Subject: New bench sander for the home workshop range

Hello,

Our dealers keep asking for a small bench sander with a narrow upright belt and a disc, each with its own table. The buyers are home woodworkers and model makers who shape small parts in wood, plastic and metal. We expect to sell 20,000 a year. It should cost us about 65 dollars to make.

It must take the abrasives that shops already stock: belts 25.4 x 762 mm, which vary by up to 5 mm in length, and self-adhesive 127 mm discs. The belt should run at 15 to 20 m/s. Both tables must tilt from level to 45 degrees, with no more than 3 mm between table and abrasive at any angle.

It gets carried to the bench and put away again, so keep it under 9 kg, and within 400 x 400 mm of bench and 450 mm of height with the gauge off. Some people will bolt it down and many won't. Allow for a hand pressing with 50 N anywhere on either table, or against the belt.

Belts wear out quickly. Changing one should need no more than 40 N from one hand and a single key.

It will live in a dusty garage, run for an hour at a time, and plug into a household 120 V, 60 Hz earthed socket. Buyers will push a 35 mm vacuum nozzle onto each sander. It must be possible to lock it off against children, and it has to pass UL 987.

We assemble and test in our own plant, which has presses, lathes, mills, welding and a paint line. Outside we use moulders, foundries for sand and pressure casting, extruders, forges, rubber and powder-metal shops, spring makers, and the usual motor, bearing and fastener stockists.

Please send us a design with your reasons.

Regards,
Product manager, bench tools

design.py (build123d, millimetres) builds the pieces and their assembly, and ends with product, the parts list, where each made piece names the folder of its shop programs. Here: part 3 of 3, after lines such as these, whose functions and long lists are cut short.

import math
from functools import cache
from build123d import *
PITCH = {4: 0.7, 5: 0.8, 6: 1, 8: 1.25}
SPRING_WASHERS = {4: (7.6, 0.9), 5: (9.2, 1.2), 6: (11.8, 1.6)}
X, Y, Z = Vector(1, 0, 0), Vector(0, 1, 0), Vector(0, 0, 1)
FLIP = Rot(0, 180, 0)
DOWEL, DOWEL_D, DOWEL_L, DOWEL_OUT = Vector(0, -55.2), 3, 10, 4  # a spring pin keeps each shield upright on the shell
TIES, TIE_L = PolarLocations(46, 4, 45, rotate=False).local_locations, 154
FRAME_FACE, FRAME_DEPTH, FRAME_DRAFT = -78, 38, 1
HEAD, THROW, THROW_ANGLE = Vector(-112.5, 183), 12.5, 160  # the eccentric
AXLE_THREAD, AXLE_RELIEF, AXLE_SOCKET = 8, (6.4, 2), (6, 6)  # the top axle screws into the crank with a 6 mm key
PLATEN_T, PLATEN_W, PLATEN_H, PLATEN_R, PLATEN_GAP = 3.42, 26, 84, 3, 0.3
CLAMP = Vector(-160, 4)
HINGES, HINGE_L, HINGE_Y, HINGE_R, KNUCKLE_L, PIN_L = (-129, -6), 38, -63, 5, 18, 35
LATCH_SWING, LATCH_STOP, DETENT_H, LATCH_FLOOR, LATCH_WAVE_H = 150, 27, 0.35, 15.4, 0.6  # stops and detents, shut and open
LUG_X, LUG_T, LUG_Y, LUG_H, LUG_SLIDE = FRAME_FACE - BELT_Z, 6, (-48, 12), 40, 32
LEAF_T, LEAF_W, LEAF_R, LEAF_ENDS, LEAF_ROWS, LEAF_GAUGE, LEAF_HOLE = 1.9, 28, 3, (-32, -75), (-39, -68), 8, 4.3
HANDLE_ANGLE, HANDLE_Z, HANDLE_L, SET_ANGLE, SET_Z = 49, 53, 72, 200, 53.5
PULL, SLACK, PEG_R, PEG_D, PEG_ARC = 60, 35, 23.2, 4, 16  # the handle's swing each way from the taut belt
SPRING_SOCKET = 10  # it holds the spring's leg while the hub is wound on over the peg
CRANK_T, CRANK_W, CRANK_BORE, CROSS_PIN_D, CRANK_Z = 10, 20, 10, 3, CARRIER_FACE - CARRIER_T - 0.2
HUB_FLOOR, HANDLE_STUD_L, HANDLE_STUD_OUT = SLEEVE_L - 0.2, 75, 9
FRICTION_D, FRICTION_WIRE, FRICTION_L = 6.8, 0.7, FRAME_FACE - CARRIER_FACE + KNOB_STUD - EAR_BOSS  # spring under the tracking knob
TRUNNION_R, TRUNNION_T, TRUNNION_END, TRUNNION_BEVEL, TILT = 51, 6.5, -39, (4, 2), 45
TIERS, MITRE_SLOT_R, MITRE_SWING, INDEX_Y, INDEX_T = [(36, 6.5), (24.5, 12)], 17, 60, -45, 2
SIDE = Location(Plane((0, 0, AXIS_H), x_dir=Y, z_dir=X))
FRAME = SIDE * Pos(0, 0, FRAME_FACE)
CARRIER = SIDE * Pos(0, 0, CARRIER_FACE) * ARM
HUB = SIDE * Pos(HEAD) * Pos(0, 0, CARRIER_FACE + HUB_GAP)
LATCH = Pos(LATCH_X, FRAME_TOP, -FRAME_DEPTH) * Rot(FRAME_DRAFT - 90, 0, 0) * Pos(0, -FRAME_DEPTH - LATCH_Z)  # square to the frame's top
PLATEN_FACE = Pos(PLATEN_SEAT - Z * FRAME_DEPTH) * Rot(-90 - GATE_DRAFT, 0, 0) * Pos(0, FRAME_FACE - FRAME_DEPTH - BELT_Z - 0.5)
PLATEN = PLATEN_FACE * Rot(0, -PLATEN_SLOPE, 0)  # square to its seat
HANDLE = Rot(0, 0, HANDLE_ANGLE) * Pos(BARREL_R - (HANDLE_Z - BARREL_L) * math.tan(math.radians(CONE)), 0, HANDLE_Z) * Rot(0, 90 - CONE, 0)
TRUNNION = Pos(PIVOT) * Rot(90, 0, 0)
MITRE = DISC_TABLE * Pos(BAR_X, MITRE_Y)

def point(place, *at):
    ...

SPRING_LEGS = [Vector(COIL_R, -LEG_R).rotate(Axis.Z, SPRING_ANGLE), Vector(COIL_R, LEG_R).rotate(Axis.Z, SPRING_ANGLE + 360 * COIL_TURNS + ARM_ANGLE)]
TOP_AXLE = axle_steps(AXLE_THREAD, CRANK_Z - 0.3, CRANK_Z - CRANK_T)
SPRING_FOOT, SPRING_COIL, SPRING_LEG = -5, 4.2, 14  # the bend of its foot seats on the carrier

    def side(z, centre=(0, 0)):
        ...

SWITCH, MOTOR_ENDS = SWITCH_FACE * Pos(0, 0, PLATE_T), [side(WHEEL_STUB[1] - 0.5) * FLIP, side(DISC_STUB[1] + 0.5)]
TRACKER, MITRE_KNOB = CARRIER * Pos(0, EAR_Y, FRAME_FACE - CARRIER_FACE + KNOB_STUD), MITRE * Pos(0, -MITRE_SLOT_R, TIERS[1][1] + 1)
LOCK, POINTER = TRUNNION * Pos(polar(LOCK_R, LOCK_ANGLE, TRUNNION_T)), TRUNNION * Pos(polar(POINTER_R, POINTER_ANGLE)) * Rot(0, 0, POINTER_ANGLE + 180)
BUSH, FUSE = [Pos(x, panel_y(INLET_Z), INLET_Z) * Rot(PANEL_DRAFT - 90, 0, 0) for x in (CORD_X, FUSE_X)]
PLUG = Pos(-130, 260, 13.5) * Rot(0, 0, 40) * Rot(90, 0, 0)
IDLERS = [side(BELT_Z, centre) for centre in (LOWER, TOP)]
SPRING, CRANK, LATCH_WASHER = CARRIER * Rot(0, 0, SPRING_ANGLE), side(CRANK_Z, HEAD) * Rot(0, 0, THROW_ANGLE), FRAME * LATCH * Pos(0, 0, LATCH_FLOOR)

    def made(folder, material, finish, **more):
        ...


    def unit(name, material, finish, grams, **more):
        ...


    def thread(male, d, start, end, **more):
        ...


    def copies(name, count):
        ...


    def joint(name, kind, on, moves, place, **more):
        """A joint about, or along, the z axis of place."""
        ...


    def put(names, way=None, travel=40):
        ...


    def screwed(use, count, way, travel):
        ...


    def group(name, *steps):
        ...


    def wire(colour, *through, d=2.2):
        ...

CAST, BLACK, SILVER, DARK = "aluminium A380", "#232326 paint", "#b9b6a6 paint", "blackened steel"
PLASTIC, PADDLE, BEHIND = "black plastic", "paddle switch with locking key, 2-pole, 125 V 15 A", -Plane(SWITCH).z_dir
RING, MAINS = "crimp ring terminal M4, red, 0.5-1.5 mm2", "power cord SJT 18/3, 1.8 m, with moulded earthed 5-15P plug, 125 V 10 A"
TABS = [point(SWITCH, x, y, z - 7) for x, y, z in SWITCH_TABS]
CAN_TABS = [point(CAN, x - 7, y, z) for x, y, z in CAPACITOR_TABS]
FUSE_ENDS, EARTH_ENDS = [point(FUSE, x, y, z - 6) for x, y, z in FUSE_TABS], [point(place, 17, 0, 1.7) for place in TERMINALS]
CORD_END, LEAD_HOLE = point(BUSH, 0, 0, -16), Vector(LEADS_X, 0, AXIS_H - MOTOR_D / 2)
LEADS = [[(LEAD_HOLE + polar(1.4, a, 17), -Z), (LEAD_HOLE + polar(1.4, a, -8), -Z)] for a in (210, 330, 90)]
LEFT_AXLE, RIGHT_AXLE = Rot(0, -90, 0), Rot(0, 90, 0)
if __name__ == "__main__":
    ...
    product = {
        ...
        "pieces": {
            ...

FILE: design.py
            "Top axle": made("top_axle", "free-cutting steel 11SMnPb30", DARK,
                             threads=[thread(True, AXLE_THREAD, Z * TOP_AXLE[0][1], Z * (TOP_AXLE[0][2] + AXLE_RELIEF[1]))]),
            "Platen": made("platen", "mild steel S235", DARK),
            "Belt table": made("belt_table", CAST, BLACK),
            "Carrier": made("carrier", CAST, BLACK),
            "Tracking leaf": made("tracking_leaf", "spring steel", DARK),
            "Tracking knob": made("tracking_knob", "bakelite", PLASTIC),
            "Friction spring": made("friction_spring", "spring steel", "steel"),
            "Torsion spring": made("torsion_spring", "spring steel", "steel"),
            "Hub": made("hub", CAST, "black paint"),
            "Handle": made("handle", "bakelite", PLASTIC),
            "Pivot shaft": made("pivot_shaft", "free-cutting steel 11SMnPb30", DARK),
            "Crank": made("crank", "sintered steel", DARK, threads=[thread(False, AXLE_THREAD, (THROW, 0, 0), (THROW, 0, -CRANK_T))]),
            "Disc guard": made("disc_guard", CAST, SILVER),
            "Backing disc": made("backing_disc", CAST, "aluminium"),
            "Dust cover": made("dust_cover", "steel DC01", BLACK),
            "Pointer": made("pointer", "ABS", "#c8202a plastic"),
            "Disc table": made("disc_table", CAST, BLACK),
            "Trunnion": made("trunnion", CAST, BLACK),
            "Lock knob": made("lock_knob", "bakelite", PLASTIC),
            "Mitre bar": made("mitre_bar", "mild steel S235", "zinc steel"),
            "Mitre head": made("mitre_head", "ABS", PLASTIC),
            "Mitre knob": made("mitre_knob", "bakelite", PLASTIC),
            "Mitre index": made("mitre_index", "ABS", PLASTIC),

            # Screws and studs are class 8.8. Those that have no locking washer or nut, and that the user doesn't turn, go in with thread lock
            **{name: {"bought": size} for name, size in {
                "Foot washer": "ISO7089 M4", "Foot screw": "ISO7045 M4x10", "Bottom cover screw": "ISO7045 M4x8", "Capacitor screw": "ISO7045 M4x10",
                "Earth screw": "ISO7045 M4x6", "Stator set screw": "ISO4026 M6x8", "Tie rod": f"ROD M4x{TIE_L}", "Tie nut": "ISO4032 M4",
                "Motor washer": "ISO7089 M6", "Motor screw": "ISO4762 M6x16", "Disc screw": "ISO7045 M5x16", "Frame screw": "ISO7045 M6x20",
                "Platen washer": "ISO7089 M4", "Platen screw": "ISO4762 M4x12", "Support bolt": "ISO4017 M8x80", "Support nut": "ISO4032 M8",
                "Tracking screw": "ISO4017 M5x30", "Handle stud": "ROD M8x75", "Guard screw": "ISO7045 M6x16", "Dust cover screw": "ISO7045 M4x8",
                "Table washer": "ISO7089 M5", "Table screw": "ISO7045 M5x12", "Lock screw": "ISO4017 M6x45", "Mitre screw": "ISO4017 M4x30",
                "Index screw": "ISO7045 M4x6"}.items()},
            **{name: {"bought": size, "finish": DARK} for name, size in {
                "Plate screw": "ISO7045 M4x10", "Axle set screw": "ISO4026 M5x5", "Table stop screw": "ISO4026 M4x12", "Clamp screw": "ISO4762 M6x20",
                "Leaf washer": "ISO7089 M4", "Leaf screw": "ISO7045 M4x10", "Hub set screw": "ISO4026 M6x10", "Pointer screw": "ISO7045 M4x8"}.items()},
            "Switch body": unit(PADDLE, "pa66", PLASTIC, 18),
            "Switch paddle": unit(PADDLE, "pa66", "#c8202a plastic", 4),
            "Switch key": unit(PADDLE, "pa66", PLASTIC, 1),
            "Capacitor": unit("motor run capacitor 12 uF 250 V, 52 x 38 x 26, tags, with ear", "abs filled with film and resin", PLASTIC, 70),
            "Earth terminal": unit(RING, "copper, tinned", "tin", 0.6),
            "Terminal sleeve": unit(RING, "pvc", "red plastic", 0.1),
            "Toothed washer": unit("toothed lock washer DIN 6798 A 4.3", "spring steel", "zinc steel", 0.1),
            "Strain relief bush": unit("strain relief bushing, hole 14 x 12.6, round cord 8", "pa6", PLASTIC, 2),
            "Fuse holder": unit("snap-in panel fuse holder, hole 14 x 12.6, 4.8 mm tabs, with slow fuse 5 x 20, T4A 250 V", "pa66", PLASTIC, 7),
            "Mains plug": unit(MAINS, "pvc", PLASTIC, 20),
            "Plug pins": unit(MAINS, "brass", "brass", 7),
            "Motor stator": unit("induction motor stator 104 x 40, 120 V 60 Hz 2.3 A, 250 W input, 2-pole, 3450 rpm, with thermal protector", "laminated silicon steel", "steel", 2000),
            "Motor rotor": unit("squirrel-cage rotor 54 x 40, bore 22", "laminated silicon steel", "steel", 580),
            **{f"{use} bearing {half}": unit(f"sealed ball bearing {size}", "bearing steel 100Cr6", "steel", grams * share)
               for use, size, grams in (("Motor", "6203-2RS, 17 x 40 x 12", 65), ("Idler", "6202-2RS, 15 x 35 x 11", 45)) for half, share in (("inner", 0.3), ("outer", 0.7))},
            "Wave washer": unit("wave spring washer 39.6 x 33.2 x 0.5, 70 N", "spring steel", "steel", 1.4, flexible=True),
            "Latch spring washer": unit("wave spring washer 8 x 14 x 0.15, for 8 mm shaft, 25 N", "spring steel", "steel", 0.1, flexible=True),
            "Parallel key": unit("parallel key DIN6885 A 5 x 5 x 10, steel C45", "steel C45", "steel", 1.8),
            "Shaft washer": unit("large or penny washer M5, 20 x 1.2, zinc steel", "mild steel", "zinc steel", 2.8),
            "Circlip": unit("shaft circlip DIN 471 15 x 1, groove 14.3 x 1.1", "spring steel", DARK, 0.7),
            **{f"{use} pin": unit(f"slotted spring pin ISO 8752 {d} x {length}, heavy duty", "spring steel", DARK, grams)
               for use, d, length, grams in (("Hinge", 4, PIN_L, 2.2), ("Shield", DOWEL_D, DOWEL_L, 0.3), ("Crank", CROSS_PIN_D, CRANK_W, 0.7))},
            "Latch screw": unit("shoulder screw 8 x 16, M6, ISO 7379, 12.9", "alloy steel 12.9", DARK, 13.5, threads=[thread(True, 6, Z * -2.6, Z * -11)]),
            "Wheel screw": unit("pan head screw ISO 7045 M5 x 16, left-hand thread", "steel 8.8", "zinc steel", 3.6, threads=[thread(True, 5, Z * 0, Z * -16, left=True)]),
            **{f"{use} spring washer": unit("spring lock washer M{}, DIN 127 B, {} x {} x {}".format(d, d + 0.1, *SPRING_WASHERS[d]), "spring steel", DARK if use == "Leaf" else "zinc steel", grams)
               for uses, d, grams in ((("Tie", "Platen", "Leaf"), 4, 0.2), (("Shaft", "Table"), 5, 0.4), (("Motor", "Frame", "Guard"), 6, 0.9)) for use in uses},
            "Mitre washer": unit("large washer ISO7093 M4, 12 x 1", "mild steel", "zinc steel", 0.8),
            "Clamp washer": unit("large washer ISO7094 M6, 22 x 2", "mild steel", DARK, 5.4),
            "Lock washer": unit("large washer ISO7093 M6, 18 x 1.6", "mild steel", DARK, 2.8),
            "Sanding belt": unit("sanding belt 25.4 x 762, 100 grit aluminium oxide on cloth", "fabric", "#a4504e", 14, flexible=True),
            "Sanding disc": unit("self-adhesive sanding disc 127, 80 grit aluminium oxide on cloth", "fabric", "#8f4f40", 9),
        },
        "bodies": {
            "machine": ["Base-1"],
            "paddle": ["Switch paddle-1", "Switch key-1"],
            "rotor": ["Motor shaft-1", "Motor rotor-1", "Drive wheel-1", "Backing disc-1", "Sanding disc-1", "Wheel screw-1", "Disc screw-1",
                      *[c for name in ("Motor bearing inner", "Parallel key", "Shaft washer", "Shaft spring washer") for c in copies(name, 2)]],
            "lower idler": ["Idler wheel-1", "Idler bearing outer-1"],
            "carrier": ["Carrier-1", *copies("Leaf screw", 2), *copies("Leaf washer", 2), *copies("Leaf spring washer", 2), "Friction spring-1"],
            "tracking knob": ["Tracking knob-1", "Tracking screw-1"],
            "lever": ["Hub-1", "Hub set screw-1", "Handle-1", "Handle stud-1", "Pivot shaft-1", "Crank-1", "Crank pin-1", "Top axle-1", "Idler bearing inner-2", "Circlip-2"],
            "top idler": ["Idler wheel-2", "Idler bearing outer-2"],
            "cover": ["Side cover-1"],
            "latch": ["Latch knob-1"],
            "clamp screw": ["Clamp screw-1"],
            "belt table": ["Belt table-1", "Table stop screw-1"],
            "lock knob": ["Lock knob-1", "Lock screw-1"],
            "disc table": ["Disc table-1", "Trunnion-1", *copies("Table screw", 3), *copies("Table washer", 3), *copies("Table spring washer", 3)],
            "mitre bar": ["Mitre bar-1", "Mitre index-1", "Index screw-1", "Mitre washer-1"],
            "mitre head": ["Mitre head-1"],
            "mitre knob": ["Mitre knob-1", "Mitre screw-1"],
        },
        "joins": [
            ["Switch body-1", "Switch plate-1", "snap"], ["Strain relief bush-1", "Base-1", "snap"], ["Fuse holder-1", "Base-1", "snap"], ["Lead grommet-1", "Motor shell-1", "snap"],
            ["Motor stator-1", "Motor shell-1", "press"], ["Motor rotor-1", "Motor shaft-1", "press"], ["Sanding disc-1", "Backing disc-1", "glue"],
            *[[c, "Motor shaft-1", "press"] for c in copies("Motor bearing inner", 2)], *[[c, "Frame-1", "press"] for c in copies("Hinge pin", 2)],
            *[[f"Idler bearing outer-{k}", f"Idler wheel-{k}", "overmould"] for k in (1, 2)],
            *[[c, "Motor shell-1", "press"] for c in copies("Shield pin", 2)],
            ["Pivot shaft-1", "Crank-1", "press"], ["Crank pin-1", "Crank-1", "press"], ["Circlip-1", "Lower axle-1", "snap"], ["Circlip-2", "Top axle-1", "snap"],
            ["Handle-1", "Handle stud-1", "overmould"],
            *[[f"{name} knob-1", f"{name} screw-1", "overmould"] for name in ("Tracking", "Lock", "Mitre")],
        ],
        "joints": [
            # The key also pulls out of the paddle, which then works nothing
            joint("switch", "hinge", "machine", "paddle", SWITCH * LEFT_AXLE, range=[0, 18], holds_by=["Switch body-1", "Switch paddle-1"]),
            joint("motor", "hinge", "machine", "rotor", SIDE),
            joint("lower idler", "hinge", "machine", "lower idler", IDLERS[0]),
            joint("tracking", "hinge", "machine", "carrier", CARRIER * Pos(0, sum(LEAF_ROWS) / 2, LEAF_T / 2) * RIGHT_AXLE, range=[-0.6, 0.6], flexes="Tracking leaf-1"),
            # This is its working range: it goes in until its spring is solid, and screws right out
            joint("tracking knob", "screw", "carrier", "tracking knob", TRACKER, pitch=PITCH[5], range=[-360, 360], holds_by=["Friction spring-1", "Tracking knob-1"]),
            # With a longer belt, or none, the spring turns it back as far as -SLACK, where the peg stops it
            joint("tension", "hinge", "carrier", "lever", HUB, range=[0, PULL]),
            joint("top idler", "hinge", "lever", "top idler", IDLERS[1]),
            # The wave washer presses the knob down on the frame's ridge, which clicks into a notch at each end of the swing
            joint("latch", "turn-slide", "machine", "latch", FRAME * LATCH, range={"turn": [-LATCH_SWING, 0], "slide": [0, DETENT_H]}, holds_by=["Latch knob-1", "Frame-1"]),
            joint("cover", "hinge", "machine", "cover", FRAME * Pos(HINGES[0], HINGE_Y, -FRAME_DEPTH) * LEFT_AXLE, range=[0, 90],
                  after={"latch.turn": -LATCH_SWING}, holds_by=["Latch knob-1", "Side cover-1"]),
            joint("clamp screw", "screw", "machine", "clamp screw", side(FRAME_FACE, CLAMP), pitch=PITCH[6], range=[0, 12 * 360], comes_out=True),
            # With the screw slack it lifts off, for a change of belt. It slides at any tilt until it meets the belt; the slide is listed at full tilt only
            joint("belt table", "turn-slide", "machine", "belt table", side(FRAME_FACE, CLAMP) * Rot(0, 0, TILT) * RIGHT_AXLE, about=X, range={"turn": [0, TILT], "slide": [0, LUG_SLIDE]},
                  after={"clamp screw": 180, "belt table.turn": TILT}, holds_by=["Clamp washer-1", "Belt table-1"], lifts_off=True),
            joint("lock knob", "screw", "machine", "lock knob", LOCK, pitch=PITCH[6], range=[0, 10 * 360], comes_out=True),
            joint("disc table", "hinge", "machine", "disc table", TRUNNION * FLIP, range=[0, TILT], after={"lock knob": 180}, holds_by=["Lock washer-1", "Trunnion-1"]),
            # It runs on until it leaves the slot at either end
            joint("mitre slide", "slide", "disc table", "mitre bar", MITRE * Rot(-90, 0, 0), range=[-45, 105], comes_out=True, lifts_off=True),
            joint("mitre knob", "screw", "mitre bar", "mitre knob", MITRE_KNOB, pitch=PITCH[4], range=[0, 6 * 360], comes_out=True),
            joint("mitre angle", "hinge", "mitre bar", "mitre head", MITRE, range=[-MITRE_SWING, MITRE_SWING], after={"mitre knob": 180}, holds_by=["Mitre washer-1", "Mitre head-1"]),
        ],
        "stops": [
            {"joint": "tension", "at": 0, "between": ["Idler wheel-2", "Sanding belt-1"]},
            {"joint": "tension", "at": PULL, "between": ["Hub-1", "Carrier-1"]},
            *[{"joint": "latch.turn", "at": at, "between": ["Latch knob-1", "Side cover-1"]} for at in (-LATCH_SWING, 0)],
            {"joint": "cover", "at": 90, "between": ["Side cover-1", "Frame-1"]},
            {"joint": "belt table.turn", "at": 0, "between": ["Table stop screw-1", "Frame-1"]},
            {"joint": "belt table.turn", "at": TILT, "between": ["Belt table-1", "Frame-1"]},
            *[{"joint": "disc table", "at": at, "between": ["Trunnion-1", "Disc guard-1"]} for at in (0, TILT)],
        ],
        "couples": [{"follows": name, "drive": "motor", "between": [wheel, "Drive wheel-1"], "belt": "Sanding belt-1"}
                    for name, wheel in zip(("lower idler", "top idler"), copies("Idler wheel", 2))],
        "followers": [{"joint": "tracking", "between": ["Tracking screw-1", "Frame-1"], "toward": -1},
                      {"joint": "latch.slide", "between": ["Latch knob-1", "Frame-1"], "toward": -1}],
        "springs": [{"copy": "Torsion spring-1", "from": ["carrier", point(CARRIER, SPRING_LEGS[0] + Z * SPRING_FOOT)],
                     "to": ["lever", point(HUB, SPRING_LEGS[1] + Z * (HUB_FLOOR + SPRING_SOCKET - 1))]},
                    {"copy": "Friction spring-1", "from": ["carrier", point(TRACKER, 0, 0, -FRICTION_L)], "to": ["tracking knob", TRACKER.position]},
                    {"copy": "Latch spring washer-1", "from": ["machine", point(LATCH_WASHER, 0, 0, LATCH_WAVE_H)], "to": ["latch", LATCH_WASHER.position]}],
        "cables": [
            wire("black", (point(PLUG, 0, 0, 86), Plane(PLUG).z_dir), ((-20, 150, 4.5), (0.7, -1, 0)), (point(BUSH, 0, 0, 15), -Y), (CORD_END, -Y), d=7.8),
            wire("black", (CORD_END, -Y), ((0, 24, 20), -X), (FUSE_ENDS[1], Y)),
            wire("black", (FUSE_ENDS[0], -Y), ((-20, 0, 26), -Y), (TABS[0], -BEHIND)),
            wire("white", (CORD_END, -Y), ((14, 0, 22), -Y), (TABS[1], -BEHIND)),
            wire("green", (CORD_END, -Y), ((30, 34, 19), X), (EARTH_ENDS[0], X)),
            wire("green", (EARTH_ENDS[1], -X), ((34, -8, 30), (-0.5, 1, 1)), ((8, 2, 60), (-0.5, 0, 1)), (EARTH_ENDS[2], -X)),
            wire("black", (TABS[2], BEHIND), ((5, -10, 52), X), *[(at, -way) for at, way in LEADS[0][::-1]]),
            wire("white", (TABS[3], BEHIND), ((18, -14, 52), X), *[(at, -way) for at, way in LEADS[1][::-1]]),
            wire("brown", (TABS[2], BEHIND), ((-36, 5, 48), Y), (CAN_TABS[1], X)),
            wire("red", *LEADS[2], ((0, 4, 40), -X), ((-42, 25, 36), Y), (CAN_TABS[0], X)),
        ],
        # Handle, screw knobs and idler wheels are moulded round their inserts, not pushed on. The shell is warmed for the stator, the cord
        # goes through its bush before that snaps in, and the hub is wound back by the spring's preload as it goes on
        "order": [
            group("rotor", put("Motor shaft-1"), put("Motor rotor-1", X, 130),
                  *[put([f"Motor bearing inner-{k}", f"Motor bearing outer-{k}"], way, 70) for k, way in ((1, -X), (2, X))]),
            group("motor", put("Motor shell-1"), put("Stator set screw-1", -Z), put("Motor stator-1", X, 110), put("@rotor", X, 190), put("Wave washer-1", X, 60),
                  put("Shield pin-1", -X), put("Shield pin-2", X), put("End shield-1", -X, 70), put("End shield-2", X), put(copies("Tie rod", 4), X, 170),
                  *[put(copies(name, 8)[end:end + 4], way, 45) for end, way in ((0, -X), (4, X)) for name in ("Tie spring washer", "Tie nut")], put(copies("Parallel key", 2), Y)),
            put("Base-1"), put("@motor", Z, 60), *screwed("Motor", 2, -Z, 85), put("Lead grommet-1", -Z, 85),
            group("switch", put("Switch plate-1"), put(["Switch body-1", "Switch paddle-1", "Switch key-1"], SWITCH)),
            put("@switch", SWITCH), put(copies("Plate screw", 2), SWITCH), put("Capacitor-1", -Z, 60), put("Capacitor screw-1", -Z, 70),
            put("Strain relief bush-1", Y), put(["Mains plug-1", "Plug pins-1"], Y), put("Fuse holder-1", Y, 50), put(copies("Toothed washer", 3), -Z, 80),
            *[put([f"Earth terminal-{k}", f"Terminal sleeve-{k}"], -Z, 80) for k in (1, 2, 3)], put(copies("Earth screw", 3), -Z, 80),
            put("Bottom cover-1", -Z), put("Toothed washer-4", -Z), put(copies("Bottom cover screw", 4), -Z), put(copies("Foot", 4), -Z), put(copies("Foot washer", 4), -Z), put(copies("Foot screw", 4), -Z),
            put("Disc guard-1", X, 70), put(copies("Guard spring washer", 3), X), put(copies("Guard screw", 3), X), put("Backing disc-1", X), put("Shaft washer-2", X),
            put("Shaft spring washer-2", X), put("Disc screw-1", X), put("Sanding disc-1", X), put("Dust cover-1", X),
            put(["Toothed washer-5", "Toothed washer-6"], X), put(copies("Dust cover screw", 2), X),
            put("Frame-1", -X, 60), put(copies("Frame spring washer", 3), -X, 60), put(copies("Frame screw", 3), -X, 60),
            put("Drive wheel-1", -X), put("Shaft washer-1", -X), put("Shaft spring washer-1", -X), put("Wheel screw-1", -X),
            put("Lower axle-1", -X, 60), put("Axle set screw-1", -Y, 50),
            group("handle", put("Handle stud-1"), put("Handle-1", HUB * HANDLE, 80)),
            *[group(f"{name} knob", put(f"{name} screw-1"), put(f"{name} knob-1", place)) for name, place in (("Tracking", TRACKER), ("Lock", LOCK), ("Mitre", MITRE))],
            group("eccentric", put("Crank-1"), put("Pivot shaft-1", X), put("Crank pin-1", CRANK * Rot(90, 0, 0)), put("Top axle-1", -X)),
            group("head", put("Carrier-1"), put("@eccentric", -X, 90), put("Torsion spring-1", X, 80), put("Hub-1", X, 70),
                  put("Hub set screw-1", HUB * Rot(0, 0, SET_ANGLE) * RIGHT_AXLE), put("@handle", HUB * HANDLE), put("Friction spring-1", X), put("@Tracking knob", X)),
            put("@head", X, 60), put("Tracking leaf-1", X, 3) | {"path": [X * 3, Y * 80]}, *screwed("Leaf", 4, X, 80),
            *[step for k in (1, 2) for step in (group(f"idler {k}", put([f"Idler bearing inner-{k}", f"Idler bearing outer-{k}"]), put(f"Idler wheel-{k}", X)),
                                                put(f"@idler {k}", -X), put(f"Circlip-{k}", -X))],
            put("Platen-1", -X), *screwed("Platen", 2, FRAME * PLATEN, 25), put("Sanding belt-1", -X), put("Side cover-1", -X),
            put("Hinge pin-1", -Y, 60), put("Hinge pin-2", Y, 60), *[put(f"Latch {name}-1", FRAME * LATCH) for name in ("knob", "spring washer", "screw")],
            group("support", put("Support bolt-1"), put("Support nut-1", Z)), put("@support", -Z),
            group("belt table", put("Belt table-1"), put("Table stop screw-1", Z)), put("@belt table", -Y, 90), put("Clamp washer-1", X, 60), put("Clamp screw-1", X, 70),
            put("Pointer-1", -Y), put("Pointer screw-1", -Y),
            group("disc table", put("Disc table-1"), put("Trunnion-1", -Z), *screwed("Table", 3, -Z, 60)),
            put("@disc table", -Y, 5) | {"path": [Y * -12, X * 60]}, put("Lock washer-1", -Y), put("@Lock knob", -Y),
            group("mitre gauge", put("Mitre bar-1"), put("Mitre head-1", Z), put("Mitre washer-1", Z), put("@Mitre knob", Z), put("Mitre index-1", Z), put("Index screw-1", Z)),
            put("@mitre gauge", Z, 80),
        ],
        "show": [
            {"move": {"tension": PULL}, "seconds": 0.6}, {"move": {"tension": 0}, "seconds": 0.5},
            {"move": {"clamp screw": 180, "lock knob": 180}, "seconds": 0.3}, {"move": {"belt table.turn": 30, "disc table": 30}, "seconds": 0.8},
            {"move": {"belt table.turn": 0, "disc table": 0}, "seconds": 0.6}, {"move": {"clamp screw": 0, "lock knob": 0, "switch": 18}, "seconds": 0.4},
            {"move": {"motor": 2160, "mitre slide": 25}, "seconds": 3, "steady": True},
        ],
        "carries": [{"on": ["Belt table-1"], "newtons": 50}, {"on": ["Disc table-1"], "newtons": 50}],
        # The watts are volts times amperes; the torque is that of a short overload, half as much again as the motor gives for good
        "spec": {"volts": 120, "watts": 276, "grams": 8280, "loads": [
            {"joint": "motor", "newton_metres": 0.7}, {"on": "Platen-1", "newtons": 50, "way": Y, "at": point(FRAME * PLATEN_FACE, 0, 0, PLATEN_H / 2)}]},
    }
